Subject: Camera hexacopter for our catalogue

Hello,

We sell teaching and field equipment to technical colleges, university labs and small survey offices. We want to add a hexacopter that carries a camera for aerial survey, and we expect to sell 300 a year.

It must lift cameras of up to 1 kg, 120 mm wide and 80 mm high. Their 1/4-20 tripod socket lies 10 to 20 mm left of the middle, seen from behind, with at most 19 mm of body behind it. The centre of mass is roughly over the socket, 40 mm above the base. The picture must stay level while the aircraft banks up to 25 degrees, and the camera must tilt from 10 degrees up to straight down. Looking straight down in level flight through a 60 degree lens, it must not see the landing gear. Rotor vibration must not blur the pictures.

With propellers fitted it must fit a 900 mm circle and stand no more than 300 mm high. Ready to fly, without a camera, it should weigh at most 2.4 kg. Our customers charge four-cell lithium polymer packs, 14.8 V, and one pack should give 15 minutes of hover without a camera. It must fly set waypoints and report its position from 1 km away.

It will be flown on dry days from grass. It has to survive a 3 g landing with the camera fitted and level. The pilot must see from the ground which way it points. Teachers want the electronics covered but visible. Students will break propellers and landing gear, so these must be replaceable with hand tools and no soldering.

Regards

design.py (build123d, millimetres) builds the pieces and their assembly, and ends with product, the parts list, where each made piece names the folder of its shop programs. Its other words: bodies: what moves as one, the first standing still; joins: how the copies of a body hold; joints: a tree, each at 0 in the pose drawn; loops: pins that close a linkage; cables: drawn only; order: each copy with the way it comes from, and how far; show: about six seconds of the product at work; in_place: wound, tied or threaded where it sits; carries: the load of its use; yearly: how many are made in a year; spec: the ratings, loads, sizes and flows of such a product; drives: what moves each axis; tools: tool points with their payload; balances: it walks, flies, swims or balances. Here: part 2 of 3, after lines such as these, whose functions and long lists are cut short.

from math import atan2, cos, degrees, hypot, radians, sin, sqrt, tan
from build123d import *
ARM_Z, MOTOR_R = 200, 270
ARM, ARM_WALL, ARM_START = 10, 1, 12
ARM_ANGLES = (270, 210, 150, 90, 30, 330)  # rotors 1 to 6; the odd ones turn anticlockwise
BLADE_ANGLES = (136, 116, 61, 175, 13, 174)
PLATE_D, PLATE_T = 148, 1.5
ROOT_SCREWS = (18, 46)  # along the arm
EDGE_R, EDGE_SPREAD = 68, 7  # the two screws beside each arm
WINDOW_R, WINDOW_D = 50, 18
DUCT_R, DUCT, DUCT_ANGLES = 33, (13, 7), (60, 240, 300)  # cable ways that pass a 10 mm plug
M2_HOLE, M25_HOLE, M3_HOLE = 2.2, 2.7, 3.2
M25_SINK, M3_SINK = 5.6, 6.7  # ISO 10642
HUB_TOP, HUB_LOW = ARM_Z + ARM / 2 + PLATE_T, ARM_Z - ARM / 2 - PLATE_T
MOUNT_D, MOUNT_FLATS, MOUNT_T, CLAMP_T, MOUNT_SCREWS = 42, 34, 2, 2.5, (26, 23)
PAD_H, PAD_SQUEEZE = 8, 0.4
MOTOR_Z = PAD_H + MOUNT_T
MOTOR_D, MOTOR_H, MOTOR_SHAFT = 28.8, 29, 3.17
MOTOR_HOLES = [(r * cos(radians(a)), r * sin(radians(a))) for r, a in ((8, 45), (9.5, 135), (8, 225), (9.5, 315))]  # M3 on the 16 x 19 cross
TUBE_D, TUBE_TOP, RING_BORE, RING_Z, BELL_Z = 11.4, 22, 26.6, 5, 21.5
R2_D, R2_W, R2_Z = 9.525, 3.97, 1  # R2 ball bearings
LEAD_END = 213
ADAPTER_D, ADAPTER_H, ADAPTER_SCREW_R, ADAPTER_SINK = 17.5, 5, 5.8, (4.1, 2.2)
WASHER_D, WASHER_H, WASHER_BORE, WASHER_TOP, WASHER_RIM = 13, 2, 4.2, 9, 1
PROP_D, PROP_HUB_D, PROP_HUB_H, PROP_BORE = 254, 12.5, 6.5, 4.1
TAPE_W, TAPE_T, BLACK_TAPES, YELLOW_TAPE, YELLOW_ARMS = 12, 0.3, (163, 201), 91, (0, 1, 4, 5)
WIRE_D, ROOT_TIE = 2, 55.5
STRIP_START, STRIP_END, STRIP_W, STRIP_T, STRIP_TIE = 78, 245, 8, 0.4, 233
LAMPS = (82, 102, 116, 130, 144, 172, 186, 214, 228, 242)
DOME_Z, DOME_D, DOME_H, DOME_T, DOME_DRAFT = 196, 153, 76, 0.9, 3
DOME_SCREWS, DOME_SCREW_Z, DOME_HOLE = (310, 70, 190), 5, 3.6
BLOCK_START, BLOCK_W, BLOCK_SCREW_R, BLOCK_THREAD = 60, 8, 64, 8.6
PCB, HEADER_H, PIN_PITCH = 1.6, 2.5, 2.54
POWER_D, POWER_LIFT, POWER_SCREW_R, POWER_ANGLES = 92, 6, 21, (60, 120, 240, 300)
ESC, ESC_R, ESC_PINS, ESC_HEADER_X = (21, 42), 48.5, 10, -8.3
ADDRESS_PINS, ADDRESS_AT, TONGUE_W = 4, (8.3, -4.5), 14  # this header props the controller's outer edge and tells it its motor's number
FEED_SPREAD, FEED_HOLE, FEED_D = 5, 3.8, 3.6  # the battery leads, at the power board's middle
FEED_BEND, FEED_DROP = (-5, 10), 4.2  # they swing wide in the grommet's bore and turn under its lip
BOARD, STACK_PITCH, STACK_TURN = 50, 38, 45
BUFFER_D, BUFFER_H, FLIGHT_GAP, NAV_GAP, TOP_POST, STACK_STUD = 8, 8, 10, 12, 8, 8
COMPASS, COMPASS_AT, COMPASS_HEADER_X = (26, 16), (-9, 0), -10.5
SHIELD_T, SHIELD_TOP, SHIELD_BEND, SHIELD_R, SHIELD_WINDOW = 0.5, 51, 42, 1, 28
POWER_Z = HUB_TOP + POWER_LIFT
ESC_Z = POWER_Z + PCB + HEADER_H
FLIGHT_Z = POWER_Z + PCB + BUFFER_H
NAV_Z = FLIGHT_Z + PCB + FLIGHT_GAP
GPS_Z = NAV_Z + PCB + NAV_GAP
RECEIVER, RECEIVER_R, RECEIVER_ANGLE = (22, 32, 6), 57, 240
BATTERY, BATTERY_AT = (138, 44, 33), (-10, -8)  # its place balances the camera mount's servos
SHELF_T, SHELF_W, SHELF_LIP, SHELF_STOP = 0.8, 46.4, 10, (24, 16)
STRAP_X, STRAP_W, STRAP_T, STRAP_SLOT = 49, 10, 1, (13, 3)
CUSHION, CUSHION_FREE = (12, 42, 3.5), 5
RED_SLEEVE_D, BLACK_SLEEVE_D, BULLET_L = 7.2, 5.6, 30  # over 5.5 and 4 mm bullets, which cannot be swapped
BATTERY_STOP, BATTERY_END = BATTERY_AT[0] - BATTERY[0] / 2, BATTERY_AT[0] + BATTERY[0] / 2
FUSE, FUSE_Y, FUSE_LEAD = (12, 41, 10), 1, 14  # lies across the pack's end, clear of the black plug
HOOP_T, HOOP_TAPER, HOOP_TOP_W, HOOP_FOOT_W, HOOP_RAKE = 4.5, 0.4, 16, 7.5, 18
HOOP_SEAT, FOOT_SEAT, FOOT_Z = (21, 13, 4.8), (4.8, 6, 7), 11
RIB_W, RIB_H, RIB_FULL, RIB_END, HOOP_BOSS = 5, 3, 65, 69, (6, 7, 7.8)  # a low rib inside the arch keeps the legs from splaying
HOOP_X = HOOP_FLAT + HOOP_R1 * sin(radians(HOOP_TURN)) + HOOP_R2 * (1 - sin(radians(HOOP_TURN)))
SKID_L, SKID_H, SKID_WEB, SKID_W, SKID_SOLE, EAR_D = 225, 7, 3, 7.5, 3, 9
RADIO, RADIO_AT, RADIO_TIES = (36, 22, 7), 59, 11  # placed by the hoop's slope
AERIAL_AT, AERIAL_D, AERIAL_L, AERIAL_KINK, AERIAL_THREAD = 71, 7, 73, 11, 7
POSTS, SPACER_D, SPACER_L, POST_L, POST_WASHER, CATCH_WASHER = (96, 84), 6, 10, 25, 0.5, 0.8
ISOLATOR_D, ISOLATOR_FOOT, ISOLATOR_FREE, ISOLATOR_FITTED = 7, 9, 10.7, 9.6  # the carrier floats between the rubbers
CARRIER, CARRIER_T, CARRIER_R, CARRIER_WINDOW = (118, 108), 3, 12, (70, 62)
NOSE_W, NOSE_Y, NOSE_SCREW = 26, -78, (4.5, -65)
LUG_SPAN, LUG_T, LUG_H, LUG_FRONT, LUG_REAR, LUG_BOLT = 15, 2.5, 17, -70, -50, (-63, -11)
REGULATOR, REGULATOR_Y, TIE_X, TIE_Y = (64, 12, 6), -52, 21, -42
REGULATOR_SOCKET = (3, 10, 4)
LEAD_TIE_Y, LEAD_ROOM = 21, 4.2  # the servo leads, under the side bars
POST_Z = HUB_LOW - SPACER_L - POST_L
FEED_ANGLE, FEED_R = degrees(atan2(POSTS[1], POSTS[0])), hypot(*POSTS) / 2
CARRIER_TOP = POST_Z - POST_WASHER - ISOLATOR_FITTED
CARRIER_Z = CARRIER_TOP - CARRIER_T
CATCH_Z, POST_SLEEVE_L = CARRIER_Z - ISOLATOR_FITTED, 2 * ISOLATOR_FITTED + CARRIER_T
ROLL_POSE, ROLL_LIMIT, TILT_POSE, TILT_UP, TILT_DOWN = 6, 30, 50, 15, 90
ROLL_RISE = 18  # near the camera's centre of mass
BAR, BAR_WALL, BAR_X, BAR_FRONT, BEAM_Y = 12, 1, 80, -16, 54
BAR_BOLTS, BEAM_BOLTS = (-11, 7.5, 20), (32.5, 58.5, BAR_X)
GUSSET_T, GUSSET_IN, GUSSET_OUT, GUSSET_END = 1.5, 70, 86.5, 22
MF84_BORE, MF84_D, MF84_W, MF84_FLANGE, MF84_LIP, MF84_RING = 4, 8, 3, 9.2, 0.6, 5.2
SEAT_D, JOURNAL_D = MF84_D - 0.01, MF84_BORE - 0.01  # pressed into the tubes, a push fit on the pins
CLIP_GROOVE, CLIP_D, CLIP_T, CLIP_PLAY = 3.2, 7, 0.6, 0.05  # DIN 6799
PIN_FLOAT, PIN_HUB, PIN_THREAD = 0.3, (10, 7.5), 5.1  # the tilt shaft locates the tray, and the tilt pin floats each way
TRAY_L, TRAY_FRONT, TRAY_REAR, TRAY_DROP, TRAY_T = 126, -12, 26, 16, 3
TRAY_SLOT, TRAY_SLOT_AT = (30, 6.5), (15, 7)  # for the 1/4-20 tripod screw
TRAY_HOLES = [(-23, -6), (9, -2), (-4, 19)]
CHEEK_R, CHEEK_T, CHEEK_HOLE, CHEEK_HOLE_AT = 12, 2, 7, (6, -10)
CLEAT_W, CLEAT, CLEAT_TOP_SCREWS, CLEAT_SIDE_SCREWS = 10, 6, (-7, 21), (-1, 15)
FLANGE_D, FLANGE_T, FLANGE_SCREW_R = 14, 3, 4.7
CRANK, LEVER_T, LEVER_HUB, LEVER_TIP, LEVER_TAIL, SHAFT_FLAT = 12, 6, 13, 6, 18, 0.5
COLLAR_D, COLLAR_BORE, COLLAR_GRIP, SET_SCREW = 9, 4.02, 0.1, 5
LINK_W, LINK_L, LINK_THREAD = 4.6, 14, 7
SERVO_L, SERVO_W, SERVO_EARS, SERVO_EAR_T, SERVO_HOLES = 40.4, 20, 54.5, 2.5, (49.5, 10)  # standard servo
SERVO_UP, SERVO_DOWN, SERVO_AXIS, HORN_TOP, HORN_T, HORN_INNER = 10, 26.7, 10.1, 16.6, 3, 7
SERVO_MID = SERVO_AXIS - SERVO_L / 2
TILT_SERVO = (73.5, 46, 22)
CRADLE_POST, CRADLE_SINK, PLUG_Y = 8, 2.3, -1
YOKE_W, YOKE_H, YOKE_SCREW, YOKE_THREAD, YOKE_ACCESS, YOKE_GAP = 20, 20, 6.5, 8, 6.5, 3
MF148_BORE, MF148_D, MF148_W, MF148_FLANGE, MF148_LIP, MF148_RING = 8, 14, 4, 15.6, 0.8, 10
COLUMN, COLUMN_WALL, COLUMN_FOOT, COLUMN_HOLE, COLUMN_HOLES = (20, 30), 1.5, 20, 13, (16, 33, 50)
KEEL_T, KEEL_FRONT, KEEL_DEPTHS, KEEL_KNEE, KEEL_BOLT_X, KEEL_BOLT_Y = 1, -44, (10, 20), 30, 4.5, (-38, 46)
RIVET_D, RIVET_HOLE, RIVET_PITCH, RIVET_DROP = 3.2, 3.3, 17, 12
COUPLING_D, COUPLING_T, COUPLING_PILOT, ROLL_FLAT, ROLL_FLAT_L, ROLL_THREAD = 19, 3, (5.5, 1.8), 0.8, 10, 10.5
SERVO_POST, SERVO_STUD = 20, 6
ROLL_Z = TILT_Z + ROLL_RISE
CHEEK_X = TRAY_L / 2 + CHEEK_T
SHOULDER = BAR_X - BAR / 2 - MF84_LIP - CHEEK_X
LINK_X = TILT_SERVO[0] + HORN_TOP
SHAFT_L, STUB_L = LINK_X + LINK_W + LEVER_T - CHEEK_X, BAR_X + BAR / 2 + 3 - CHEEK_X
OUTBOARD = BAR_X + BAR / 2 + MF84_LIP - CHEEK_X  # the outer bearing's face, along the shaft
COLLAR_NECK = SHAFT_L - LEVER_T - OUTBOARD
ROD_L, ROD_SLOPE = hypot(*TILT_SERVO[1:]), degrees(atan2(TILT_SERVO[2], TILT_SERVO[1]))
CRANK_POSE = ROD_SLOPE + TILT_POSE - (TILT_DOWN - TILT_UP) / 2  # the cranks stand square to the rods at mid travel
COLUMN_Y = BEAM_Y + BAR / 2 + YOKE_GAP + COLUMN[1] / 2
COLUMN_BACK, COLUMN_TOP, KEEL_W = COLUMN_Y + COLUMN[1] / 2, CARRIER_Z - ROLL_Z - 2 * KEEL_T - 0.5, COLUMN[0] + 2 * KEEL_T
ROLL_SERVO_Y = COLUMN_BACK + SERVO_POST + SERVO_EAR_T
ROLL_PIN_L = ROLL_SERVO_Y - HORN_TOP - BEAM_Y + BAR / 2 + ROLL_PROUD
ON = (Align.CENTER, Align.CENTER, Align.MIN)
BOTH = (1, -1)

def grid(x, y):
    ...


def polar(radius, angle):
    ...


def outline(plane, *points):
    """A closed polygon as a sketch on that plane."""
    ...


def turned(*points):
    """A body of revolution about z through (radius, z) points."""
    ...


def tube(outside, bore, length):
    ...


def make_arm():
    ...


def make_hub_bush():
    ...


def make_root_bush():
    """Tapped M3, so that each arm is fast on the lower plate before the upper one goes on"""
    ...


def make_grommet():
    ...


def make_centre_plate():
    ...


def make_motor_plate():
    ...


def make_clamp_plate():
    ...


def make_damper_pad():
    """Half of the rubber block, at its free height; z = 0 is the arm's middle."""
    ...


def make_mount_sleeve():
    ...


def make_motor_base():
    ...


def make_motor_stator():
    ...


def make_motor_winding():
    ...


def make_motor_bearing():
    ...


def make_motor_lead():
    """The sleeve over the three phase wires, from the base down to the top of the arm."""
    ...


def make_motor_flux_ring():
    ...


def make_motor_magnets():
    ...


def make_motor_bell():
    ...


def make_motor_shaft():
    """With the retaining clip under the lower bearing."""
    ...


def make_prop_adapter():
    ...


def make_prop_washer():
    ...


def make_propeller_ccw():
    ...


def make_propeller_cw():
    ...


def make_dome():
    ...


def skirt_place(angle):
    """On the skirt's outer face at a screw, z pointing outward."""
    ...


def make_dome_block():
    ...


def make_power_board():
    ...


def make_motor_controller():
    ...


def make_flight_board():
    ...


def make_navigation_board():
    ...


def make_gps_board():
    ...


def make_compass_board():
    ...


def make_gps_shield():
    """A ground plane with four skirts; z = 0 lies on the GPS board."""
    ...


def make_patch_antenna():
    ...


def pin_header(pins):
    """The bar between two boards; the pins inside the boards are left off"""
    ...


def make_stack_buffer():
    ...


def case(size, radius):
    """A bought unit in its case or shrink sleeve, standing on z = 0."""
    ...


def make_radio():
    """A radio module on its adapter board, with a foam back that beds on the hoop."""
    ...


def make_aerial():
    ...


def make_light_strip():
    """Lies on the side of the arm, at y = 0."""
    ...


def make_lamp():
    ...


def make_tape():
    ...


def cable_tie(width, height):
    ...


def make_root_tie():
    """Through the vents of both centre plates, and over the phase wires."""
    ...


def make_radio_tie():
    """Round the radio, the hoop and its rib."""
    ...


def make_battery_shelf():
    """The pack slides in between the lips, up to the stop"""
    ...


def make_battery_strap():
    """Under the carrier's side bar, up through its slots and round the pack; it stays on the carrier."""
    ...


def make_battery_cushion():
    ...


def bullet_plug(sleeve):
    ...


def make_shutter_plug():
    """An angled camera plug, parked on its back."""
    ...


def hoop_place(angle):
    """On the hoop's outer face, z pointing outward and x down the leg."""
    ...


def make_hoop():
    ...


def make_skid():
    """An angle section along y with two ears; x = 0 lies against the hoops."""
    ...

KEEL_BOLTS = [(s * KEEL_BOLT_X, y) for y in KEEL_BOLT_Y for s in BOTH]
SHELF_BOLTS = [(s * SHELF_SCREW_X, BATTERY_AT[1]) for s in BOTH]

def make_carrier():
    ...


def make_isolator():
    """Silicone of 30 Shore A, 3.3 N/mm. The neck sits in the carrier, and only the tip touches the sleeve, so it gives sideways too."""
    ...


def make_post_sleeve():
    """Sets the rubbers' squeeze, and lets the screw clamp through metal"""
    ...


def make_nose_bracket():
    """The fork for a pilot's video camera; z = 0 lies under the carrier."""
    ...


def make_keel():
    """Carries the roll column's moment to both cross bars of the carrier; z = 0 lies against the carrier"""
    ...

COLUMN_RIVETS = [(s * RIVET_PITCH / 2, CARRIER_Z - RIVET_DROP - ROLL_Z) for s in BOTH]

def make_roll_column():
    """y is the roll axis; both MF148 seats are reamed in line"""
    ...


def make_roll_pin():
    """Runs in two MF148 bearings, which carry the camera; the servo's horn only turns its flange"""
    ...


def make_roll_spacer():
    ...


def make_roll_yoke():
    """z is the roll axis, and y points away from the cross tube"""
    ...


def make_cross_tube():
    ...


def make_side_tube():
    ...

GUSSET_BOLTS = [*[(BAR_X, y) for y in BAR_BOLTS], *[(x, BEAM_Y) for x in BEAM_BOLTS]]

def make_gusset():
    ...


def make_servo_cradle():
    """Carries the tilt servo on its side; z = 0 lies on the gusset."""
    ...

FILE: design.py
# ---------------------------------------------------------------- tray
TRAY_SCREWS = [(s * (TRAY_L - CLEAT_W) / 2, y) for s in BOTH for y in CLEAT_TOP_SCREWS]


def make_tray():
    with BuildPart() as tray:
        with BuildSketch():
            with Locations((0, (TRAY_FRONT + TRAY_REAR) / 2)):
                RectangleRounded(TRAY_L, TRAY_REAR - TRAY_FRONT, 1)
            with Locations(TRAY_SLOT_AT):
                SlotOverall(*TRAY_SLOT, mode=Mode.SUBTRACT)
            with Locations(*TRAY_HOLES):
                Circle(M25_HOLE / 2, mode=Mode.SUBTRACT)
        extrude(amount=TRAY_T)
        with Locations(*[(x, y, TRAY_T) for x, y in TRAY_SCREWS]):
            CounterSinkHole(M25_HOLE / 2, M25_SINK / 2, counter_sink_angle=90)  # the camera lies flat over them
    return tray.part


CLEAT_Z = -TRAY_DROP - TRAY_T - CLEAT / 2


def make_tray_cheek():
    """z is the tilt axis, x runs aft along the tray."""
    low = CLEAT_Z - CLEAT / 2
    with BuildPart() as cheek:
        with BuildSketch() as side:
            with BuildLine():
                Polyline((-CHEEK_R, 0), (TRAY_FRONT, low), (TRAY_REAR, low), (TRAY_REAR, -TRAY_DROP), polar(CHEEK_R, 35))
                CenterArc((0, 0), CHEEK_R, 35, 145)
            make_face()
            fillet(side.vertices().group_by(Axis.Y)[0], 2)
            Circle(MF84_BORE / 2 + 0.05, mode=Mode.SUBTRACT)
            with PolarLocations(FLANGE_SCREW_R, 2):
                Circle(M2_HOLE / 2, mode=Mode.SUBTRACT)
            with Locations(*[(y, CLEAT_Z) for y in CLEAT_SIDE_SCREWS]):
                Circle(M25_HOLE / 2, mode=Mode.SUBTRACT)
            with Locations(CHEEK_HOLE_AT):
                Circle(CHEEK_HOLE / 2, mode=Mode.SUBTRACT)
        extrude(amount=CHEEK_T)
    return cheek.part


def make_tray_cleat():
    with BuildPart() as cleat:
        with Locations((0, (TRAY_FRONT + TRAY_REAR) / 2)):
            Box(CLEAT_W, TRAY_REAR - TRAY_FRONT - 2, CLEAT)
        with Locations(*[(0, y) for y in CLEAT_TOP_SCREWS], *[Pos(0, y) * Rot(0, 90, 0) for y in CLEAT_SIDE_SCREWS]):
            Hole(1.25)
    return cleat.part


def shaft_profile(length, shoulder, hub_d, hub_l):
    """From the journal's tip to the cheek; the journal fits MF84 bearings."""
    r = JOURNAL_D / 2
    return [(r - 0.3, length), (r, length - 0.3), (r, shoulder), (MF84_RING / 2, shoulder), (MF84_RING / 2, hub_l), (hub_d / 2, hub_l), (hub_d / 2, 0)]


STUB_PROFILE, SHAFT_PROFILE = shaft_profile(STUB_L, SHOULDER - PIN_FLOAT, *PIN_HUB), shaft_profile(SHAFT_L, SHOULDER, FLANGE_D, FLANGE_T)
FLAT_ANGLE = CRANK_POSE - TILT_POSE


def make_tilt_pin():
    """Carries no torque; one M4 screw holds the cheek to it."""
    with BuildPart() as pin:
        revolve(outline(Plane.XZ, (0, STUB_L), *STUB_PROFILE, (0, 0)), Axis.Z)
        Cylinder(2, PIN_THREAD, align=ON, mode=Mode.SUBTRACT)
        Cylinder(1.65, PIN_THREAD + 1.2, align=ON, mode=Mode.SUBTRACT)
        with Locations((0, 0, OUTBOARD + PIN_FLOAT)):
            add(tube(CLIP_D, CLIP_GROOVE, CLIP_T + CLIP_PLAY), mode=Mode.SUBTRACT)
    return pin.part


def make_tilt_shaft():
    r = MF84_BORE / 2
    with BuildPart() as shaft:
        revolve(outline(Plane.XZ, (0, SHAFT_L), *SHAFT_PROFILE, (r, 0), (r, 0.3 - CHEEK_T), (r - 0.3, -CHEEK_T), (0, -CHEEK_T)), Axis.Z)
        with PolarLocations(FLANGE_SCREW_R, 2):
            Hole(1)
        with Locations(Rot(0, 0, FLAT_ANGLE) * Pos(MF84_BORE / 2 - SHAFT_FLAT, 0, SHAFT_L)):
            Box(2, MF84_BORE, LEVER_T, align=(Align.MIN, Align.CENTER, Align.MAX), mode=Mode.SUBTRACT)  # for the lever's set screw
    return shaft.part


def make_tilt_lever():
    with BuildPart() as lever:
        with BuildSketch() as plan:
            Circle(LEVER_HUB / 2)
            SlotCenterToCenter(2 * CRANK, LEVER_TIP, rotation=90)
            with Locations((-LEVER_TAIL / 2, 0)):
                SlotOverall(LEVER_TAIL, 3)  # the spare arm
            fillet([v for v in plan.vertices() if abs(hypot(v.X, v.Y) - LEVER_HUB / 2) < 0.01 and abs(v.Y) > 1], 2)
            Circle((COLLAR_D - COLLAR_GRIP) / 2, mode=Mode.SUBTRACT)
            with PolarLocations(CRANK, 2, 90):
                Circle(1, mode=Mode.SUBTRACT)
        extrude(amount=LEVER_T)
        with Locations(Pos(LEVER_HUB / 2, 0, LEVER_T / 2) * Rot(0, 90, 0)):
            Hole(1.3, LEVER_HUB / 2)  # the set screw keys the lever to its collar
    return lever.part


def make_lever_collar():
    """Holds the set screw's thread; its neck keeps the outer bearing in its seat."""
    bore, neck, rim = COLLAR_BORE / 2, MF84_RING / 2, COLLAR_D / 2
    with BuildPart() as collar:
        revolve(outline(Plane.XZ, (bore, -COLLAR_NECK), (neck, -COLLAR_NECK), (neck, 0), (rim - 0.4, 0), (rim, 0.4), (rim, LEVER_T), (bore, LEVER_T)), Axis.Z)
        with Locations(Pos(rim, 0, LEVER_T / 2) * Rot(0, 90, 0)):
            Hole(1.25, rim)
    return collar.part


# ---------------------------------------------------------------- bought parts of the camera mount
def make_servo_case():
    with BuildPart() as servo:
        with BuildSketch(Plane.XY.offset(-SERVO_DOWN)):
            with Locations((SERVO_MID, 0)):
                RectangleRounded(SERVO_L, SERVO_W, 1.5)
        extrude(amount=SERVO_UP + SERVO_DOWN)
        for z in (5, 7 - SERVO_DOWN):  # seams between lid, middle and floor
            with BuildSketch(Plane.XY.offset(z)):
                with Locations((SERVO_MID, 0)):
                    Rectangle(SERVO_L + 1, SERVO_W + 1)
                    RectangleRounded(SERVO_L - 0.5, SERVO_W - 0.5, 1.25, mode=Mode.SUBTRACT)
            extrude(amount=0.25, mode=Mode.SUBTRACT)
        with BuildSketch():
            with Locations((SERVO_MID, 0)):
                RectangleRounded(SERVO_EARS, SERVO_W, 1.6)
                with Locations(*grid(*SERVO_HOLES)):
                    Circle(M3_HOLE / 2, mode=Mode.SUBTRACT)  # with the rubber grommets and their eyelets fitted
        extrude(amount=SERVO_EAR_T)
        with BuildSketch(Plane.XY.offset(SERVO_UP)):
            Circle(6.5)
            with Locations((-8, 0)):
                Circle(5)
        extrude(amount=1.6)
        with Locations((0, 0, SERVO_UP + 1.6)):
            Hole(3, 6)
    return servo.part


def make_servo_horn():
    """The splined output with its two-armed metal horn and centre screw."""
    with BuildPart() as horn:
        revolve(outline(Plane.XZ, (0, SERVO_UP - 4.35), (2.95, SERVO_UP - 4.35), (2.95, SERVO_UP + 2), (4.5, SERVO_UP + 2), (4.5, HORN_TOP),
                        (2.7, HORN_TOP), (2.4, HORN_TOP + 1.5), (0, HORN_TOP + 1.5)), Axis.Z)
        with BuildSketch(Plane.XY.offset(HORN_TOP - HORN_T)):
            SlotCenterToCenter(2 * CRANK, 6.5, rotation=90)
            with Locations(*[(0, s * r) for r in (HORN_INNER, CRANK) for s in BOTH]):
                Circle(1, mode=Mode.SUBTRACT)
        extrude(amount=HORN_T)
    return horn.part


def make_link_eye():
    with BuildPart() as eye:
        with BuildSketch(Plane.YZ.offset(2.7)):
            with Locations((0, LINK_W / 2)):
                Circle(1.9)
        extrude(amount=LINK_L - 2.7)
        with Locations((0, 0, LINK_W / 2)):
            Cylinder(3.3, 2.9)
        Hole(1.83)
        with Locations(Pos(LINK_L, 0, LINK_W / 2) * Rot(0, 90, 0)):
            Hole(1, LINK_THREAD + 1)
    return eye.part


def make_link_bush():
    return turned((1.03, 0), (2.5, 0), (2.5, 0.8), (1.8, 0.8), (1.8, LINK_W - 0.8), (2.5, LINK_W - 0.8), (2.5, LINK_W), (1.03, LINK_W))


def flanged_bearing(bore, outside, width, flange, lip, ring):
    """The inner and the outer ring; z = 0 is the face that the flange seats on."""
    race, low = ring / 2 + 0.03, lip - width
    return (turned((bore / 2, low), (ring / 2, low), (ring / 2, lip), (bore / 2, lip)),
            turned((race, low), (outside / 2 - 0.2, low), (outside / 2, low + 0.2), (outside / 2, 0), (flange / 2, 0), (flange / 2, lip), (race, lip)))


# ---------------------------------------------------------------- standard parts
CAP_HEADS = {2: (3.8, 2, 1.5), 2.5: (4.5, 2.5, 2), 3: (5.5, 3, 2.5)}  # ISO 4762: diameter, height, key
PAN_HEADS = {2: (4, 1.6), 2.2: (4.2, 1.8), 2.5: (5, 2.1), 2.9: (5.5, 2.4), 3: (5.6, 2.4), 4: (8, 3.1)}  # ISO 7045
SMALL_KEYS = {2.5: 1.5, 3: 2, 4: 2.5}  # ISO 7380 and ISO 10642
NUTS = {2: (4, 1.6, None), 2.5: (5, 2, 2.75), 3: (5.5, 2.4, 4), 4: (7, 3.2, 5)}  # across flats, height, height with the nylon ring


def shank(d, length):
    return [(0, -length), (0.38 * d, -length), (d / 2, 0.12 * d - length), (d / 2, 0)]


def socket_screw(profile, key, depth):
    with BuildPart() as screw:
        revolve(outline(Plane.XZ, *profile), Axis.Z)
        with BuildSketch(Plane.XY.offset(profile[-1][1])):
            RegularPolygon(key / 2, 6, major_radius=False)
        extrude(amount=-depth, mode=Mode.SUBTRACT)
    return screw.part


def cap_screw(d, length):
    head, high, key = CAP_HEADS[d]
    return socket_screw([*shank(d, length), (head / 2, 0), (head / 2, 0.9 * high), (head / 2 - 0.2, high), (0, high)], key, 0.55 * high)


def button_screw(length, d=3):
    return socket_screw([*shank(d, length), (0.95 * d, 0), (0.95 * d, 0.1 * d), (0.77 * d, 0.35 * d), (0.43 * d, 0.55 * d), (0, 0.55 * d)], SMALL_KEYS[d], 0.37 * d)


def sunk_screw(d, length, head):
    return socket_screw([*shank(d, length)[:-1], (d / 2, (d - head) / 2), (head / 2, 0), (0, 0)], SMALL_KEYS[d], 0.4 * d)


def set_screw(d, length):
    return socket_screw([*shank(d, length), (0, 0)], d / 2, d / 2)


def blind_rivet(grip):
    """As set, with the rest of its mandrel."""
    r = RIVET_D / 2
    return turned((0, 0.4), (1, 0.4), (1, 1.3), (2.2, 1), (3.35, 0.45), (3.35, 0), (r, 0), (r, -grip), (2.2, -grip), (2.3, -grip - 1.3), (r, -grip - 4.4), (0, -grip - 4.4))


def pan_screw(d, length):
    head, high = PAN_HEADS[d]
    with BuildPart() as screw:
        revolve(outline(Plane.XZ, *shank(d, length), (head / 2, 0), (head / 2, 0.5 * high), (0.3 * head, high), (0, high)), Axis.Z)
        with BuildSketch(Plane.XY.offset(high)):
            Rectangle(0.55 * head, 0.13 * head)
            Rectangle(0.13 * head, 0.55 * head)
        extrude(amount=-0.6 * high, mode=Mode.SUBTRACT)
    return screw.part


def nut(d, lock=False):
    flats, high, total = NUTS[d]
    with BuildPart() as body:
        with BuildSketch():
            RegularPolygon(flats / 2, 6, major_radius=False)
        extrude(amount=high)
        if lock:
            with Locations((0, 0, high)):
                Cone(0.47 * flats, 0.4 * flats, total - high, align=ON)
        Hole(d / 2)
    return body.part


def e_clip():
    with BuildPart() as clip:
        with BuildSketch():
            Circle(CLIP_D / 2)
            Circle(CLIP_GROOVE / 2, mode=Mode.SUBTRACT)
            Rectangle(CLIP_D, 0.8 * CLIP_GROOVE, align=(Align.MIN, Align.CENTER), mode=Mode.SUBTRACT)
        extrude(amount=CLIP_T)
    return clip.part


def standoff(length, stud=0):
    """M3, 5.5 across flats; a stud points up."""
    with BuildPart() as post:
        with BuildSketch():
            RegularPolygon(2.75, 6, major_radius=False)
        extrude(amount=length)
        Cylinder(1.5, stud or length, align=ON, mode=Mode.SUBTRACT)
        if stud:
            with Locations((0, 0, length)):
                Cylinder(1.5, stud, align=ON)
    return post.part


# ---------------------------------------------------------------- places
FLIP = Rot(180, 0, 0)
ARMS = [Rot(0, 0, a) * Pos(0, 0, ARM_Z) for a in ARM_ANGLES]
MOUNTS = [arm * Pos(MOTOR_R, 0, 0) for arm in ARMS]
MOTORS = [mount * Pos(0, 0, MOTOR_Z) for mount in MOUNTS]
ROTORS = [motor * Rot(0, 0, blade - a) for motor, blade, a in zip(MOTORS, BLADE_ANGLES, ARM_ANGLES)]
HUBS = [rotor * Pos(0, 0, MOTOR_H + ADAPTER_H) for rotor in ROTORS]
MOUNT_BOLTS = [mount * Pos(x, y) for mount in MOUNTS for x, y in grid(*MOUNT_SCREWS)]
ROOT_BOLTS = [arm * Pos(r, 0) for arm in ARMS for r in ROOT_SCREWS]
EDGE_BOLTS = [ARMS[k] * Pos(EDGE_R, s * EDGE_SPREAD) for k in (1, 2, 4, 5) for s in BOTH]
HOOP_BOLTS = [ARMS[k] * Pos(EDGE_R, s * EDGE_SPREAD) for k in (0, 3) for s in BOTH]
HOOPS = [Pos(0, -s * EDGE_R, HUB_LOW) for s in BOTH]
SKIDS = [Pos(0, -HOOP_RAKE) * Rot(0, 0, a) * Pos(HOOP_X + FOOT_SEAT[0] / 2, 0) for a in (0, 180)]
FEET = [skid * Pos(0, s * EDGE_R, FOOT_Z) * Rot(0, 90, 0) for skid in SKIDS for s in BOTH]
RADIO_PLACE, AERIAL_PLACE = HOOPS[1] * hoop_place(RADIO_AT), HOOPS[1] * hoop_place(AERIAL_AT)
RECEIVER_PLACE = Rot(0, 0, RECEIVER_ANGLE) * Pos(RECEIVER_R, 0, ARM_Z - ARM / 2)
CONTROLLERS = [Rot(0, 0, a - 30) * Pos(ESC_R, 0, ESC_Z) for a in ARM_ANGLES]
POWER_POSTS = [Pos(*polar(POWER_SCREW_R, a)) for a in POWER_ANGLES]
STACK = Rot(0, 0, STACK_TURN)
COLUMNS = [STACK * Pos(x, y) for x, y in grid(STACK_PITCH, STACK_PITCH)]
COMPASS_PLACE = STACK * Pos(*COMPASS_AT, NAV_Z + PCB + HEADER_H)
HANGERS = [Pos(x, y) for x, y in grid(*POSTS)]
POST_BOLTS = [Pos(x, y, ARM_Z) * Rot(0, 0, degrees(atan2(y, x))) for x, y in grid(*POSTS)]
SKIRT = [Pos(0, 0, DOME_Z) * skirt_place(a) for a in DOME_SCREWS]
SHELF = Pos(0, BATTERY_AT[1], CARRIER_TOP)
MAIN_FUSE = SHELF * Pos(BATTERY_END + FUSE[0] / 2, FUSE_Y, SHELF_T + CUSHION[2])
ISOLATOR_SEAT = (CARRIER_T + ISOLATOR_FITTED - ISOLATOR_FREE) / 2 + 0.25  # each is drawn at its free length, into carrier and washer
GROMMETS = [Pos(*polar(r, a), HUB_LOW) for r, a in ((0, 0), (WINDOW_R, 60), (WINDOW_R, 300))]
FEED = Rot(0, 0, FEED_ANGLE)
RED_PLUG, BLACK_PLUG, BALANCE_PLUG = Pos(77, -30, 110) * Rot(24, 0, 0), Pos(64, -32, 130), Pos(66, -43, 141)
NOSE_PIN = Pos(0, LUG_BOLT[0], CARRIER_Z + LUG_BOLT[1]) * Rot(0, 90, 0)

SIDEWAYS = Plane.YZ.location  # z along +x, x along +y
FORWARD = Rot(90, 0, 0)  # z along -y
FRAME = Pos(0, 0, ROLL_Z) * Rot(0, ROLL_POSE, 0) * Pos(0, 0, -ROLL_RISE)
TRAY = FRAME * Rot(TILT_POSE, 0, 0)
YOKE = FRAME * Pos(0, BEAM_Y + BAR / 2, ROLL_RISE) * FORWARD
ROLL_SERVO = Pos(0, ROLL_SERVO_Y, ROLL_Z) * FORWARD * Rot(0, 0, -90)
ROLL_PIN = FRAME * Pos(0, ROLL_SERVO_Y - HORN_TOP, ROLL_RISE) * FORWARD
ROLL_COLUMN = Pos(0, COLUMN_Y, ROLL_Z)
ROLL_BEARINGS = [ROLL_COLUMN * Rot(90 * s, 0, 0) * Pos(0, 0, COLUMN[1] / 2) for s in BOTH]
ROLL_EARS = [ROLL_SERVO * Pos(SERVO_MID + x, y) for x, y in grid(*SERVO_HOLES)]
RIVETS = [ROLL_COLUMN * Pos(s * KEEL_W / 2, y, z) * Rot(0, 90 * s, 0) for s in BOTH for y, z in COLUMN_RIVETS]
TILT_CASE = FRAME * Pos(*TILT_SERVO) * SIDEWAYS * Rot(0, 0, 180)
LEVER = FRAME * Pos(LINK_X + LINK_W, 0, 0) * SIDEWAYS * Rot(0, 0, CRANK_POSE)
RODS = [LEVER * Pos(0, s * CRANK, -LINK_W) * Rot(0, 0, ROD_SLOPE - CRANK_POSE) for s in BOTH]
LINKS = [rod * end for rod in RODS for end in (Pos(), Pos(ROD_L, 0) * Rot(0, 0, 180))]
SHAFTS = [TRAY * Pos(CHEEK_X, 0, 0) * SIDEWAYS, TRAY * Pos(-CHEEK_X, 0, 0) * SIDEWAYS * FLIP]
BEARINGS = [FRAME * Pos(s * BAR_X + t * BAR / 2, 0, 0) * Rot(0, 90 * t, 0) for s in BOTH for t in BOTH]
GUSSET_TOP = BAR / 2 + GUSSET_T
CRADLE_SEAT = TILT_SERVO[2] - SERVO_W / 2 - CRADLE_SINK
CRADLE_BOLTS = [(x, BEAM_Y) for x in BEAM_BOLTS[1:]]
NYLON_BOLTS = [(-BAR_X, y) for y in BAR_BOLTS[:2]]
FRAME_BOLTS = [(s * x, y) for s in BOTH for x, y in GUSSET_BOLTS if (s * x, y) not in CRADLE_BOLTS + NYLON_BOLTS]  # bare through the tubes: 0.15 N m, on lock nuts
CLEATS = [TRAY * Pos(s * (TRAY_L - CLEAT_W) / 2, 0, CLEAT_Z) for s in BOTH]
PUSHROD = 36

if __name__ == "__main__":
    arm, plate, pad, sleeve, tape = make_arm(), make_centre_plate(), make_damper_pad(), make_mount_sleeve(), make_tape()
    motor_plate, clamp_plate, adapter, washer = make_motor_plate(), make_clamp_plate(), make_prop_adapter(), make_prop_washer()
    base, stator, winding, bearing, lead = make_motor_base(), make_motor_stator(), make_motor_winding(), make_motor_bearing(), make_motor_lead()
    bell, flux_ring, magnets, shaft = make_motor_bell(), make_motor_flux_ring(), make_motor_magnets(), make_motor_shaft()
    ccw, cw, hoop, skid, block, hub_bush = make_propeller_ccw(), make_propeller_cw(), make_hoop(), make_skid(), make_dome_block(), make_hub_bush()
    isolator, post_sleeve, root_bush, root_tie, grommet = make_isolator(), make_post_sleeve(), make_root_bush(), make_root_tie(), make_grommet()
    controller, header, address, buffer, lamp = make_motor_controller(), pin_header(ESC_PINS), pin_header(ADDRESS_PINS), make_stack_buffer(), make_lamp()
    strap, cushion, socket = make_battery_strap(), make_battery_cushion(), case(REGULATOR_SOCKET, 0.5)
    side_tube, gusset, cheek, cleat = make_side_tube(), make_gusset(), make_tray_cheek(), make_tray_cleat()
    servo, horn, eye, bush = make_servo_case(), make_servo_horn(), make_link_eye(), make_link_bush()
    inner, outer = flanged_bearing(MF84_BORE, MF84_D, MF84_W, MF84_FLANGE, MF84_LIP, MF84_RING)
    roll_inner, roll_outer = flanged_bearing(MF148_BORE, MF148_D, MF148_W, MF148_FLANGE, MF148_LIP, MF148_RING)
    m2x5, m2x6, m2x8, m2x10 = [pan_screw(2, length) for length in (5, 6, 8, 10)]
    m25x8, m25x10, m25x12, m25x18, m25x20, m25x22, m25x25 = [pan_screw(2.5, length) for length in (8, 10, 12, 18, 20, 22, 25)]
    m3x5, m3x8, sunk25, sunk3 = pan_screw(3, 5), pan_screw(3, 8), sunk_screw(2.5, 8, M25_SINK), sunk_screw(3, 10, M3_SINK)
    button6, button8, button10, button14, button18, button30 = [button_screw(length) for length in (6, 8, 10, 14, 18, 30)]
    cap2, cap25, cap3, tap22, tap29 = cap_screw(2, 6), cap_screw(2.5, 22), cap_screw(3, 30), pan_screw(2.2, 9.5), pan_screw(2.9, 9.5)
    nut2, nut25, nut3, nut4 = nut(2), nut(2.5, True), nut(3, True), nut(4, True)

    post6, post8, hanger, flight_post, nav_post = standoff(POWER_LIFT), standoff(TOP_POST), standoff(POST_L), standoff(FLIGHT_GAP, STACK_STUD), standoff(NAV_GAP, STACK_STUD)
    spacer, washer3, large_washer = tube(SPACER_D, M3_HOLE, SPACER_L), tube(7, M3_HOLE, POST_WASHER), tube(9, M3_HOLE, CATCH_WASHER)
    servo_post, rivet = standoff(SERVO_POST, SERVO_STUD), blind_rivet(KEEL_T + COLUMN_WALL)
    lead_tie = cable_tie((CARRIER[0] - CARRIER_WINDOW[0]) / 2, CARRIER_T + LEAD_ROOM)
    radio_tie, regulator_tie = make_radio_tie(), cable_tie(TIE_Y - REGULATOR_Y + REGULATOR[1] / 2, REGULATOR[2] + CARRIER_T)
    rod = turned(*shank(2, PUSHROD), (0, 0))

    assembly = Compound(children=[
        *[Pos(0, 0, z) * plate for z in (HUB_LOW, HUB_TOP - PLATE_T)],  # Centre plate
        ARMS[0] * Pos(ARM_START, 0) * arm,  # Front arm-1
        *[at * Pos(ARM_START, 0) * arm for at in ARMS[1:]],  # Arm
        *[at * Pos(0, 0, HUB_LOW - ARM_Z) * FLIP * button18 for at in ROOT_BOLTS],  # Root screw
        *[at * Pos(0, 0, HUB_TOP - ARM_Z) * nut3 for at in ROOT_BOLTS],  # Root nut
        *[at * Pos(0, 0, -ARM / 2) * root_bush for at in ROOT_BOLTS],  # Root bush
        *[at * Pos(0, 0, -ARM / 2) * hub_bush for at in EDGE_BOLTS + HOOP_BOLTS + POST_BOLTS],  # Hub bush
        *[at * Pos(0, 0, HUB_TOP - ARM_Z) * m25x18 for at in EDGE_BOLTS],  # Edge screw
        *[at * Pos(0, 0, HUB_LOW - ARM_Z) * FLIP * nut25 for at in EDGE_BOLTS],  # Edge nut
        *[at * hoop for at in HOOPS],  # Hoop
        *[at * Pos(0, 0, HUB_TOP - ARM_Z) * m25x25 for at in HOOP_BOLTS],  # Hoop screw
        *[at * Pos(0, 0, HUB_LOW - ARM_Z - HOOP_BOSS[2]) * FLIP * nut25 for at in HOOP_BOLTS],  # Hoop nut
        *[at * skid for at in SKIDS],  # Skid
        *[at * Pos(0, 0, SKID_WEB) * m25x12 for at in FEET],  # Skid screw
        *[at * Pos(0, 0, -FOOT_SEAT[0]) * FLIP * nut25 for at in FEET],  # Skid nut

        *[at * side * pad for at in MOUNTS for side in (Pos(), FLIP)],  # Damper pad
        *[at * Pos(0, 0, PAD_H) * motor_plate for at in MOUNTS],  # Motor plate
        *[at * Pos(0, 0, -PAD_H - CLAMP_T) * clamp_plate for at in MOUNTS],  # Clamp plate
        *[at * Pos(0, 0, -PAD_H) * sleeve for at in MOUNT_BOLTS],  # Mount sleeve
        *[at * Pos(0, 0, MOTOR_Z) * cap25 for at in MOUNT_BOLTS],  # Mount screw
        *[at * Pos(x, y, PAD_H) * FLIP * button6 for at in MOUNTS for x, y in MOTOR_HOLES],  # Motor screw
        *[at * base for at in MOTORS],  # Motor base
        *[at * stator for at in MOTORS],  # Motor stator
        *[at * winding for at in MOTORS],  # Motor winding
        *[at * Pos(0, 0, z) * bearing for at in MOTORS for z in (R2_Z, TUBE_TOP - R2_W)],  # Motor bearing
        *[at * lead for at in MOTORS],  # Motor lead
        *[at * shaft for at in ROTORS],  # Motor shaft
        *[at * bell for at in ROTORS],  # Motor bell
        *[at * flux_ring for at in ROTORS],  # Motor flux ring
        *[at * magnets for at in ROTORS],  # Motor magnets
        *[at * Pos(0, 0, MOTOR_H) * adapter for at in ROTORS],  # Prop adapter
        *[at * Pos(*polar(ADAPTER_SCREW_R, a), -ADAPTER_SINK[1]) * cap2 for at in HUBS for a in (0, 120, 240)],  # Adapter screw
        *[at * ccw for at in HUBS[0::2]],  # Propeller CCW
        *[at * cw for at in HUBS[1::2]],  # Propeller CW
        *[at * Pos(0, 0, PROP_HUB_H) * washer for at in HUBS],  # Prop washer
        *[at * Pos(0, 0, PROP_HUB_H + WASHER_H) * nut4 for at in HUBS],  # Prop nut

        *[at * Pos(r, 0) * tape for at in ARMS for r in BLACK_TAPES],  # Black tape
        *[ARMS[k] * Pos(YELLOW_TAPE, 0) * tape for k in YELLOW_ARMS],  # Yellow tape
        *[at * Pos(ROOT_TIE, 0) * root_tie for at in ARMS],  # Root tie
        ARMS[0] * Pos(STRIP_START, ARM / 2) * make_light_strip(),  # Light strip-1
        *[ARMS[0] * Pos(r, ARM / 2 + STRIP_T, 1) * Rot(-90, 0, 0) * lamp for r in LAMPS],  # Strip LED
        ARMS[0] * Pos(STRIP_TIE, ARM / 2 + STRIP_T, -ARM / 2) * Rot(0, 0, 180) * cable_tie(ARM + STRIP_T, ARM + 5.3),  # Strip tie-1

        *[at * Pos(0, 0, HUB_TOP) * post6 for at in POWER_POSTS],  # Power standoff
        *[at * Pos(0, 0, HUB_TOP - PLATE_T) * FLIP * button14 for at in POWER_POSTS],  # Board screw
        *[at * Pos(0, 0, POWER_Z + PCB) * nut3 for at in POWER_POSTS],  # Board nut
        Pos(0, 0, POWER_Z) * make_power_board(),  # Power board-1
        *[at * Pos(ESC_HEADER_X, 0, -HEADER_H) * header for at in CONTROLLERS],  # Controller header
        *[at * Pos(*ADDRESS_AT, -HEADER_H) * address for at in CONTROLLERS],  # Address header
        *[at * controller for at in CONTROLLERS],  # Motor controller
        *[at * Pos(0, 0, POWER_Z + PCB) * buffer for at in COLUMNS],  # Stack buffer
        *[at * Pos(0, 0, POWER_Z) * FLIP * m3x5 for at in COLUMNS],  # Buffer screw
        STACK * Pos(0, 0, FLIGHT_Z) * make_flight_board(),  # Flight board-1
        *[at * Pos(0, 0, FLIGHT_Z + PCB) * flight_post for at in COLUMNS],  # Lower stack spacer
        STACK * Pos(0, 0, NAV_Z) * make_navigation_board(),  # Navigation board-1
        COMPASS_PLACE * Pos(COMPASS_HEADER_X, 0, -HEADER_H) * pin_header(4),  # Compass header-1
        COMPASS_PLACE * make_compass_board(),  # Compass board-1
        *[at * Pos(0, 0, NAV_Z + PCB) * nav_post for at in COLUMNS],  # Upper stack spacer
        STACK * Pos(0, 0, GPS_Z) * make_gps_board(),  # GPS board-1
        STACK * Pos(0, 0, GPS_Z + PCB) * make_patch_antenna(),  # Patch antenna-1
        STACK * Pos(0, 0, GPS_Z + PCB) * make_gps_shield(),  # GPS shield-1
        *[at * Pos(0, 0, GPS_Z + PCB + SHIELD_T) * post8 for at in COLUMNS],  # Top spacer
        RECEIVER_PLACE * case(RECEIVER, 1.5),  # Receiver-1
        RADIO_PLACE * make_radio(),  # Telemetry radio-1
        *[RADIO_PLACE * Pos(s * RADIO_TIES, 0) * radio_tie for s in BOTH],  # Radio tie
        AERIAL_PLACE * make_aerial(),  # Aerial-1
        AERIAL_PLACE * Pos(0, 0, -HOOP_T) * FLIP * button10,  # Aerial screw-1

        Pos(0, 0, DOME_Z) * make_dome(),  # Dome-1
        *[Rot(0, 0, a) * Pos(BLOCK_START, 0, ARM_Z) * block for a in DOME_SCREWS],  # Dome block
        *[Pos(*polar(BLOCK_SCREW_R, a), HUB_TOP) * m25x10 for a in DOME_SCREWS],  # Block screw
        *[at * large_washer for at in SKIRT],  # Dome washer
        *[at * Pos(0, 0, 0.8) * m3x8 for at in SKIRT],  # Dome screw

        SHELF * make_battery_shelf(),  # Battery shelf-1
        *[Pos(x, y, CARRIER_TOP + SHELF_T) * button10 for x, y in SHELF_BOLTS],  # Shelf screw
        *[Pos(x, y, CARRIER_Z) * FLIP * nut3 for x, y in SHELF_BOLTS],  # Shelf nut
        SHELF * Pos(BATTERY_AT[0], 0, SHELF_T + CUSHION[2]) * case(BATTERY, 2),  # Battery-1
        MAIN_FUSE * case(FUSE, 1.5),  # Main fuse-1
        *[SHELF * Pos(s * STRAP_X, 0, SHELF_T) * cushion for s in BOTH],  # Battery cushion
        *[SHELF * Pos(s * STRAP_X, 0, -CARRIER_T) * strap for s in BOTH],  # Battery strap
        *[at * grommet for at in GROMMETS],  # Grommet
        FEED * Pos(FEED_R - SPACER_D / 2, -FEED_SPREAD - FEED_D / 2, POST_Z + 16) * Rot(0, 90, 0) * cable_tie(2 * FEED_SPREAD + FEED_D, SPACER_D),  # Relief tie-1
        RED_PLUG * bullet_plug(RED_SLEEVE_D),  # Red plug-1
        BLACK_PLUG * bullet_plug(BLACK_SLEEVE_D),  # Black plug-1
        BALANCE_PLUG * case((5, 12, 7), 0.5),  # Balance plug-1

        *[at * Pos(0, 0, HUB_TOP) * button30 for at in HANGERS],  # Hanger screw
        *[at * Pos(0, 0, HUB_LOW - SPACER_L) * spacer for at in HANGERS],  # Post spacer
        *[at * Pos(0, 0, POST_Z) * hanger for at in HANGERS],  # Carrier post
        *[at * Pos(0, 0, POST_Z) * FLIP * washer3 for at in HANGERS],  # Post washer
        *[at * Pos(0, 0, CATCH_Z) * post_sleeve for at in HANGERS],  # Post sleeve
        *[at * Pos(0, 0, CARRIER_Z + CARRIER_T / 2 + ISOLATOR_SEAT) * isolator for at in HANGERS],  # Upper isolator
        Pos(0, 0, CARRIER_Z) * make_carrier(),  # Carrier-1
        *[at * Pos(0, 0, CARRIER_Z + CARRIER_T / 2 - ISOLATOR_SEAT) * FLIP * isolator for at in HANGERS],  # Lower isolator
        *[at * Pos(0, 0, CATCH_Z) * FLIP * large_washer for at in HANGERS],  # Catch washer
        *[at * Pos(0, 0, CATCH_Z - CATCH_WASHER) * FLIP * cap3 for at in HANGERS],  # Post screw
        *[Pos(s * CARRIER_WINDOW[0] / 2, LEAD_TIE_Y, CARRIER_Z - LEAD_ROOM) * Rot(0, 0, -90 * s) * lead_tie for s in BOTH],  # Lead tie
        Pos(0, 0, CARRIER_Z) * make_nose_bracket(),  # Nose bracket-1
        *[Pos(s * NOSE_SCREW[0], NOSE_SCREW[1], CARRIER_TOP) * tap22 for s in BOTH],  # Nose screw
        NOSE_PIN * Pos(0, 0, -LUG_SPAN / 2) * tube(SPACER_D, M3_HOLE, LUG_SPAN),  # Nose spacer-1
        NOSE_PIN * Pos(0, 0, LUG_SPAN / 2 + LUG_T) * pan_screw(3, 25),  # Nose bolt-1
        NOSE_PIN * FLIP * Pos(0, 0, LUG_SPAN / 2 + LUG_T) * nut3,  # Nose nut-1
        Pos(0, REGULATOR_Y, CARRIER_Z - REGULATOR[2]) * case(REGULATOR, 1.5),  # Servo regulator-1
        *[Pos(s * TIE_X, REGULATOR_Y - REGULATOR[1] / 2, CARRIER_Z - REGULATOR[2]) * regulator_tie for s in BOTH],  # Regulator tie
        *[Pos(s * (REGULATOR[0] + REGULATOR_SOCKET[0]) / 2, REGULATOR_Y, CARRIER_Z - (REGULATOR[2] + REGULATOR_SOCKET[2]) / 2) * socket for s in BOTH],  # Regulator socket
        Pos(0, 0, CARRIER_Z) * Rot(0, 180, 0) * make_keel(),  # Keel-1
        *[Pos(x, y, CARRIER_TOP) * sunk3 for x, y in KEEL_BOLTS],  # Keel screw
        *[Pos(x, y, CARRIER_Z - KEEL_T) * FLIP * nut3 for x, y in KEEL_BOLTS],  # Keel nut
        ROLL_COLUMN * make_roll_column(),  # Roll column-1
        *[at * rivet for at in RIVETS],  # Column rivet
        *[at * roll_inner for at in ROLL_BEARINGS],  # Roll bearing inner ring
        *[at * roll_outer for at in ROLL_BEARINGS],  # Roll bearing outer ring
        *[at * servo for at in (ROLL_SERVO, TILT_CASE)],  # Servo case
        *[at * horn for at in (ROLL_SERVO * Rot(0, 0, -ROLL_POSE), TILT_CASE * Rot(0, 0, CRANK_POSE))],  # Servo horn
        *[at * FLIP * button8 for at in ROLL_EARS],  # Roll servo screw
        *[at * Pos(0, 0, SERVO_EAR_T) * servo_post for at in ROLL_EARS],  # Servo standoff
        *[TILT_CASE * Pos(SERVO_MID + x, y) * FLIP * tap29 for x, y in grid(*SERVO_HOLES)],  # Tilt servo screw

        YOKE * make_roll_yoke(),  # Roll yoke-1
        ROLL_PIN * make_roll_pin(),  # Roll pin-1
        *[ROLL_PIN * Pos(s * HORN_INNER, 0, COUPLING_T) * m2x6 for s in BOTH],  # Horn screw
        YOKE * FLIP * make_roll_spacer(),  # Roll spacer-1
        YOKE * Pos(0, MF148_BORE / 2 - ROLL_FLAT + SET_SCREW, BAR / 2) * Rot(-90, 0, 0) * set_screw(4, SET_SCREW),  # Yoke set screw-1
        ROLL_PIN * Pos(0, 0, ROLL_PIN_L) * tube(12, 4.3, 1),  # Roll pin washer-1
        ROLL_PIN * Pos(0, 0, ROLL_PIN_L + 1) * button_screw(10, 4),  # Roll pin screw-1
        FRAME * Pos(0, BEAM_Y) * make_cross_tube(),  # Cross tube-1
        *[FRAME * Pos(s * YOKE_SCREW, BEAM_Y, BAR / 2 - BAR_WALL) * FLIP * button8 for s in BOTH],  # Yoke screw
        *[FRAME * Pos(s * BAR_X, 0) * side_tube for s in BOTH],  # Side tube
        *[FRAME * Rot(0, a, 0) * Pos(0, 0, z) * gusset for a in (0, 180) for z in (BAR / 2, -GUSSET_TOP)],  # Gusset
        FRAME * Pos(0, 0, GUSSET_TOP) * make_servo_cradle(),  # Servo cradle-1
        *[FRAME * Pos(x, y, GUSSET_TOP) * m25x20 for x, y in FRAME_BOLTS],  # Gusset screw
        *[FRAME * Pos(x, y, GUSSET_TOP) * m25x20 for x, y in NYLON_BOLTS],  # Nylon screw
        *[FRAME * Pos(x, y, CRADLE_SEAT) * m25x22 for x, y in CRADLE_BOLTS],  # Cradle screw
        *[FRAME * Pos(x, y, -GUSSET_TOP) * FLIP * nut25 for x, y in FRAME_BOLTS + NYLON_BOLTS + CRADLE_BOLTS],  # Gusset nut
        FRAME * Pos(BAR_X, PLUG_Y, GUSSET_TOP) * make_shutter_plug(),  # Shutter plug-1
        *[at * inner for at in BEARINGS],  # Bearing inner ring
        *[at * outer for at in BEARINGS],  # Bearing outer ring

        TRAY * Pos(0, 0, -TRAY_DROP - TRAY_T) * make_tray(),  # Tray-1
        *[TRAY * Pos(x, 0, 0) * SIDEWAYS * cheek for x in (TRAY_L / 2, -CHEEK_X)],  # Tray cheek
        *[at * cleat for at in CLEATS],  # Tray cleat
        *[at * Pos(0, y, CLEAT / 2 + TRAY_T) * sunk25 for at in CLEATS for y in CLEAT_TOP_SCREWS],  # Tray screw
        *[at * Rot(0, 90 * s, 0) * Pos(0, y, CLEAT_W / 2 + CHEEK_T) * m25x8 for at, s in zip(CLEATS, BOTH) for y in CLEAT_SIDE_SCREWS],  # Cheek screw
        SHAFTS[0] * make_tilt_shaft(),  # Tilt shaft-1
        SHAFTS[1] * make_tilt_pin(),  # Tilt pin-1
        SHAFTS[1] * Pos(0, 0, OUTBOARD + PIN_FLOAT + CLIP_PLAY / 2) * e_clip(),  # Pin clip-1
        SHAFTS[1] * Pos(0, 0, -CHEEK_T) * FLIP * pan_screw(4, 6),  # Pivot screw-1
        *[SHAFTS[0] * Pos(s * FLANGE_SCREW_R, 0, -CHEEK_T) * FLIP * m2x5 for s in BOTH],  # Flange screw
        LEVER * make_tilt_lever(),  # Tilt lever-1
        LEVER * make_lever_collar(),  # Lever collar-1
        LEVER * Pos(MF84_BORE / 2 - SHAFT_FLAT + SET_SCREW, 0, LEVER_T / 2) * Rot(0, 90, 0) * set_screw(2.5, SET_SCREW),  # Set screw-1
        *[at * Pos((ROD_L + PUSHROD) / 2, 0, LINK_W / 2) * Rot(0, 90, 0) * rod for at in RODS],  # Pushrod
        *[at * eye for at in LINKS],  # Link eye
        *[at * bush for at in LINKS],  # Link bush
        *[at * Pos(LINK_L, 0, LINK_W / 2) * Rot(0, 90, 0) * Rot(0, 0, 30) * nut2 for at in LINKS],  # Jam nut
        *[at * FLIP * m2x10 for at in LINKS[0::2]],  # Lever screw
        *[at * Pos(0, 0, LINK_W) * m2x8 for at in LINKS[1::2]],  # Link screw
    ])


# ---------------------------------------------------------------- product data
UP, DOWN, FORE, AFT = [0, 0, 1], [0, 0, -1], [0, -1, 0], [0, 1, 0]
SIX = range(1, 7)


def spot(place, x=0, y=0, z=0):
    return [round(v, 3) for v in (place * Pos(x, y, z)).position]


def way(place, x=0, y=0, z=0):
    return [round(v, 5) for v in (place * Pos(x, y, z)).position - place.position]


def copies(name, count, lot=1):
    """The lot-th set of count copies."""
    return [f"{name}-{count * (lot - 1) + k + 1}" for k in range(count)]


def put(names, side, travel=40):
    return {"put": [names] if isinstance(names, str) else names, "from": side, "travel": travel}


def made(folder, material, finish, **more):
    return {"folder": folder, "material": material, "finish": finish, **more}


def unit(name, material, finish, grams, **more):
    return {"bought": name, "material": material, "finish": finish, "grams": grams, **more}


def thread(d, start, end, male=False):
    return {"male": male, "d": d, "pitch": {2: 0.4, 2.5: 0.45, 3: 0.5, 4: 0.7}[d], "from": list(start), "to": list(end)}


def cable(d, finish, corners, place=Pos()):
    """Straight runs between corners (x, y, z) or (x, y, z, body), each corner rounded as widely as its legs allow."""
    points = [Vector(spot(place, *c[:3])) for c in corners]
    bodies = [c[3] if len(c) > 3 else "airframe" for c in corners]
    legs = [b - a for a, b in zip(points, points[1:])]
    turns = [0, *[tan(radians(a.get_angle(b)) / 2) for a, b in zip(legs, legs[1:])], 0]
    through = [(bodies[0], points[0], legs[0])]
    for k in range(1, len(legs)):
        back = turns[k] * min(0.9 * legs[k - 1].length / (turns[k - 1] + turns[k]), 0.9 * legs[k].length / (turns[k] + turns[k + 1]), 30)
        through += [(bodies[k], points[k] - legs[k - 1].normalized() * back, legs[k - 1]), (bodies[k], points[k] + legs[k].normalized() * back, legs[k])]
    through.append((bodies[-1], points[-1], legs[-1]))
    return {"d": d, "finish": finish, "through": [[body, [round(v, 2) for v in p], [round(v, 3) for v in t.normalized()]] for body, p, t in through]}


def ribbon(cores, across, corners, place=Pos()):
    """A flat lead: plus, ground and the signals side by side."""
    shifts = [Vector(across) * 1.1 * (k - (cores - 1) / 2) for k in range(cores)]
    return [cable(1, f"{colour} plastic", [(*(Vector(c[:3]) + shift), *c[3:]) for c in corners], place)
            for shift, colour in zip(shifts, ("red", "black", "orange", "yellow", "green", "grey"))]


def stack_link(cores, facing, along, reach, low, high):
    return ribbon(cores, (0, 1), [(EDGE, along, low), (reach, along, low), (reach, along, high), (EDGE, along, high)], STACK * Rot(0, 0, facing))


def phase_wire(k, lane, pad, finish):
    """From the motor's sleeve along the top of arm k, through the dome's notch and under the root tie, to its controller."""
    low, high, top = ARM / 2 + WIRE_D / 2 + 0.05, ARM / 2 + PLATE_T + WIRE_D / 2 + 0.1, PCB + WIRE_D / 2
    run = ((LEAD_END, low), (84, low), (76, high), (ROOT_TIE - 5, high), (ROOT_TIE - 3.5 - lane, ESC_Z - ARM_Z + top + 5))
    return cable(WIRE_D, finish, [*[spot(ARMS[k], r, lane, z) for r, z in run], spot(CONTROLLERS[k], *pad, top)])


def stack_spot(x, y, z):
    return spot(STACK, x, y, z)


def rolling(x, y, z):
    return (*spot(FRAME, x, y, z), "roll frame")


def servo_run(side):
    """Aft under the carrier's side bar, through its tie."""
    return [(side * x, y, LEAD_Z) for x, y in ((46.5, -22), (46.5, LEAD_TIE_Y + 7), (34, 38))]


def hub_run(angle, below):
    """Down a duct, outward between the centre plates and down through the window's grommet."""
    return [(*polar(r, angle), z) for r, z in ((DUCT_R, ARM_Z + 0.5), (WINDOW_R, ARM_Z + 0.5), (WINDOW_R, below))]


def feed_run(side):
    """From the power board down through the hub's middle, under it to the post, and down that through the tie."""
    low = HUB_LOW - FEED_DROP
    return [spot(FEED, r, side * y, z) for r, y, z in ((0, FEED_SPREAD, POWER_Z), *[(r, 2, low) for r in FEED_BEND], (FEED_R, FEED_SPREAD + 0.3, low), (FEED_R, FEED_SPREAD, POST_Z))]


def motor_unit(k):
    return [*[f"Motor {part}-{k}" for part in ("base", "stator", "winding", "lead", "shaft", "bell", "flux ring", "magnets")], *copies("Motor bearing", 2, k)]


def arm_name(k):
    return f"Arm-{k}" if k else "Front arm-1"


def prop_name(k):
    return f"Propeller {'CCW' if k % 2 else 'CW'}-{(k + 1) // 2}"


def bearing_unit(k, name="Bearing"):
    return [f"{name} outer ring-{k}", f"{name} inner ring-{k}"]


def link_unit(k):
    return [f"Link eye-{k}", f"Link bush-{k}"]


MOTOR = "brushless outrunner motor 28.8 x 29, 760 KV, 14.8 V 10 A, shaft 3.17"
SERVO = "hobby servo standard 55 g, metal gears, 1 N m, 6 V, with metal horn"
SERVO_SUPPLY = "servo regulator 14.8 V to 6 V 4 A, three channels, with keyed sockets, in clear shrink sleeve"
MF84 = "flanged ball bearing MF84ZZ 4 x 8 x 3"
MF148 = "flanged ball bearing MF148ZZ 8 x 14 x 4"
LINK = "pushrod link M2, nylon eye on brass bush"
LIGHTS = "self-adhesive LED strip 8 mm, 14.8 V 0.9 W"
ALU, HARD_ALU, TUBE_ALU, SHEET_ALU = "aluminium 6061-T6", "aluminium 7075-T6", "aluminium 6063-T6", "aluminium 5052-H32"
LAMINATE, ACETAL, STAINLESS = "phenolic laminate", "acetal (POM)", "stainless steel 303"
STANDARD = {
    "ISO7380 M3x6": ["Motor screw"], "ISO7380 M3x8": ["Yoke screw", "Roll servo screw"], "ISO7380 M3x10": ["Shelf screw", "Aerial screw"], "ISO7380 M3x14": ["Board screw"],
    "ISO7380 M3x18": ["Root screw"], "ISO7380 M3x30": ["Hanger screw"], "ISO7380 M4x10": ["Roll pin screw"], "ISO4762 M2.5x22": ["Mount screw"], "ISO4762 M3x30": ["Post screw"],
    f"ISO4026 M2.5x{SET_SCREW}": ["Set screw"], f"ISO4026 M4x{SET_SCREW}": ["Yoke set screw"], f"ROD M2x{PUSHROD}": ["Pushrod"], "ISO10642 M2.5x8": ["Tray screw"],
    "ISO7045 M2x5": ["Flange screw"], "ISO7045 M2x6": ["Horn screw"], "ISO7045 M2x8": ["Link screw"], "ISO7045 M2x10": ["Lever screw"],
    "ISO7045 M2.5x8": ["Cheek screw"], "ISO7045 M2.5x10": ["Block screw"], "ISO7045 M2.5x12": ["Skid screw"], "ISO7045 M2.5x18": ["Edge screw"],
    "ISO7045 M2.5x20": ["Gusset screw"], "ISO7045 M2.5x22": ["Cradle screw"], "ISO7045 M2.5x25": ["Hoop screw"],
    "ISO7045 M3x5": ["Buffer screw"], "ISO7045 M3x8": ["Dome screw"], "ISO7045 M3x25": ["Nose bolt"],
    "TAPPING 2.9x9.5": ["Tilt servo screw"], "ISO7089 M3": ["Post washer"], "DIN6799 3.2": ["Pin clip"],
    "ISO4032 M2": ["Jam nut"], "ISO10511 M2.5": ["Edge nut", "Hoop nut", "Skid nut", "Gusset nut"], "ISO10511 M4": ["Prop nut"],
    "ISO10511 M3": ["Root nut", "Board nut", "Nose nut", "Keel nut", "Shelf nut"],
}
BLACKENED = {"Adapter screw": "ISO4762 M2x6", "Nose screw": "TAPPING 2.2x9.5", "Keel screw": "ISO10642 M3x10"}
# screws, how many to each tapped piece, and those pieces
LOCKED = [("Motor screw", 4, copies("Motor base", 6)), ("Adapter screw", 3, copies("Motor bell", 6)), ("Mount screw", 4, copies("Clamp plate", 6)),
          ("Buffer screw", 1, copies("Stack buffer", 4)), ("Hanger screw", 1, copies("Carrier post", 4)), ("Post screw", 1, copies("Carrier post", 4)),
          ("Horn screw", 2, ["Servo horn-1"]), ("Link screw", 2, ["Servo horn-2"]), ("Lever screw", 2, ["Tilt lever-1"]), ("Yoke screw", 2, ["Roll yoke-1"]),
          ("Tray screw", 2, copies("Tray cleat", 2)), ("Cheek screw", 2, copies("Tray cleat", 2)), ("Flange screw", 2, ["Tilt shaft-1"]), ("Pivot screw", 1, ["Tilt pin-1"]),
          ("Set screw", 1, ["Lever collar-1"]), ("Board screw", 1, copies("Power standoff", 4)), ("Aerial screw", 1, ["Aerial-1"]), ("Yoke set screw", 1, ["Roll yoke-1"]),
          ("Roll pin screw", 1, ["Roll pin-1"]), ("Servo standoff", 4, ["Roll column-1"]), ("Roll servo screw", 1, copies("Servo standoff", 4))]
RIM_SCREWS = [*copies("Edge screw", 8), *copies("Hoop screw", 4), *copies("Hanger screw", 4)]
SOCKET_Z, SOCKET_OFF, LIGHT_SOCKET = PCB + 1.5, 7.5, 4  # the plugs' height above a board's underside, and their offsets along its edge

EDGE, LOOP = BOARD / 2, BOARD / 2 + 7
RIGHT, LEFT, FRAME_UP, FRAME_DOWN = way(FRAME, 1), way(FRAME, -1), way(FRAME, z=1), way(FRAME, z=-1)
TILT_RANGE = [-TILT_UP - TILT_POSE, TILT_DOWN - TILT_POSE]
REGULATOR_Z, LEAD_Z = CARRIER_Z - REGULATOR[2] / 2, CARRIER_Z - (LEAD_ROOM + STRAP_T) / 2
REGULATOR_END, REGULATOR_BACK = REGULATOR[0] / 2 + REGULATOR_SOCKET[0], REGULATOR_Y + REGULATOR[1] / 2
CAMERA = spot(TRAY, *TRAY_SLOT_AT, 40 - TRAY_DROP)  # its centre of mass, over the middle of the slot

product = {
    "name": "Survey hexacopter with two-axis camera mount",
    "yearly": 300,
    "pieces": {
        "Centre plate": made("centre_plate", LAMINATE, "#b08a3c plastic"),
        "Arm": made("arm", TUBE_ALU, "aluminium"),
        "Front arm": made("arm", TUBE_ALU, "red anodised"),
        "Hub bush": made("hub_bush", "brass C360", "brass"),
        "Root bush": made("root_bush", ALU, "aluminium"),
        "Hoop": made("hoop", "PA6-GF30", "black plastic"),
        "Skid": made("skid", "PA6-GF30", "black plastic"),
        "Damper pad": made("damper_pad", "rubber EPDM", "black rubber"),
        "Motor plate": made("motor_plate", ALU, "aluminium"),
        "Clamp plate": made("clamp_plate", ALU, "aluminium"),
        "Mount sleeve": made("mount_sleeve", TUBE_ALU, "aluminium"),
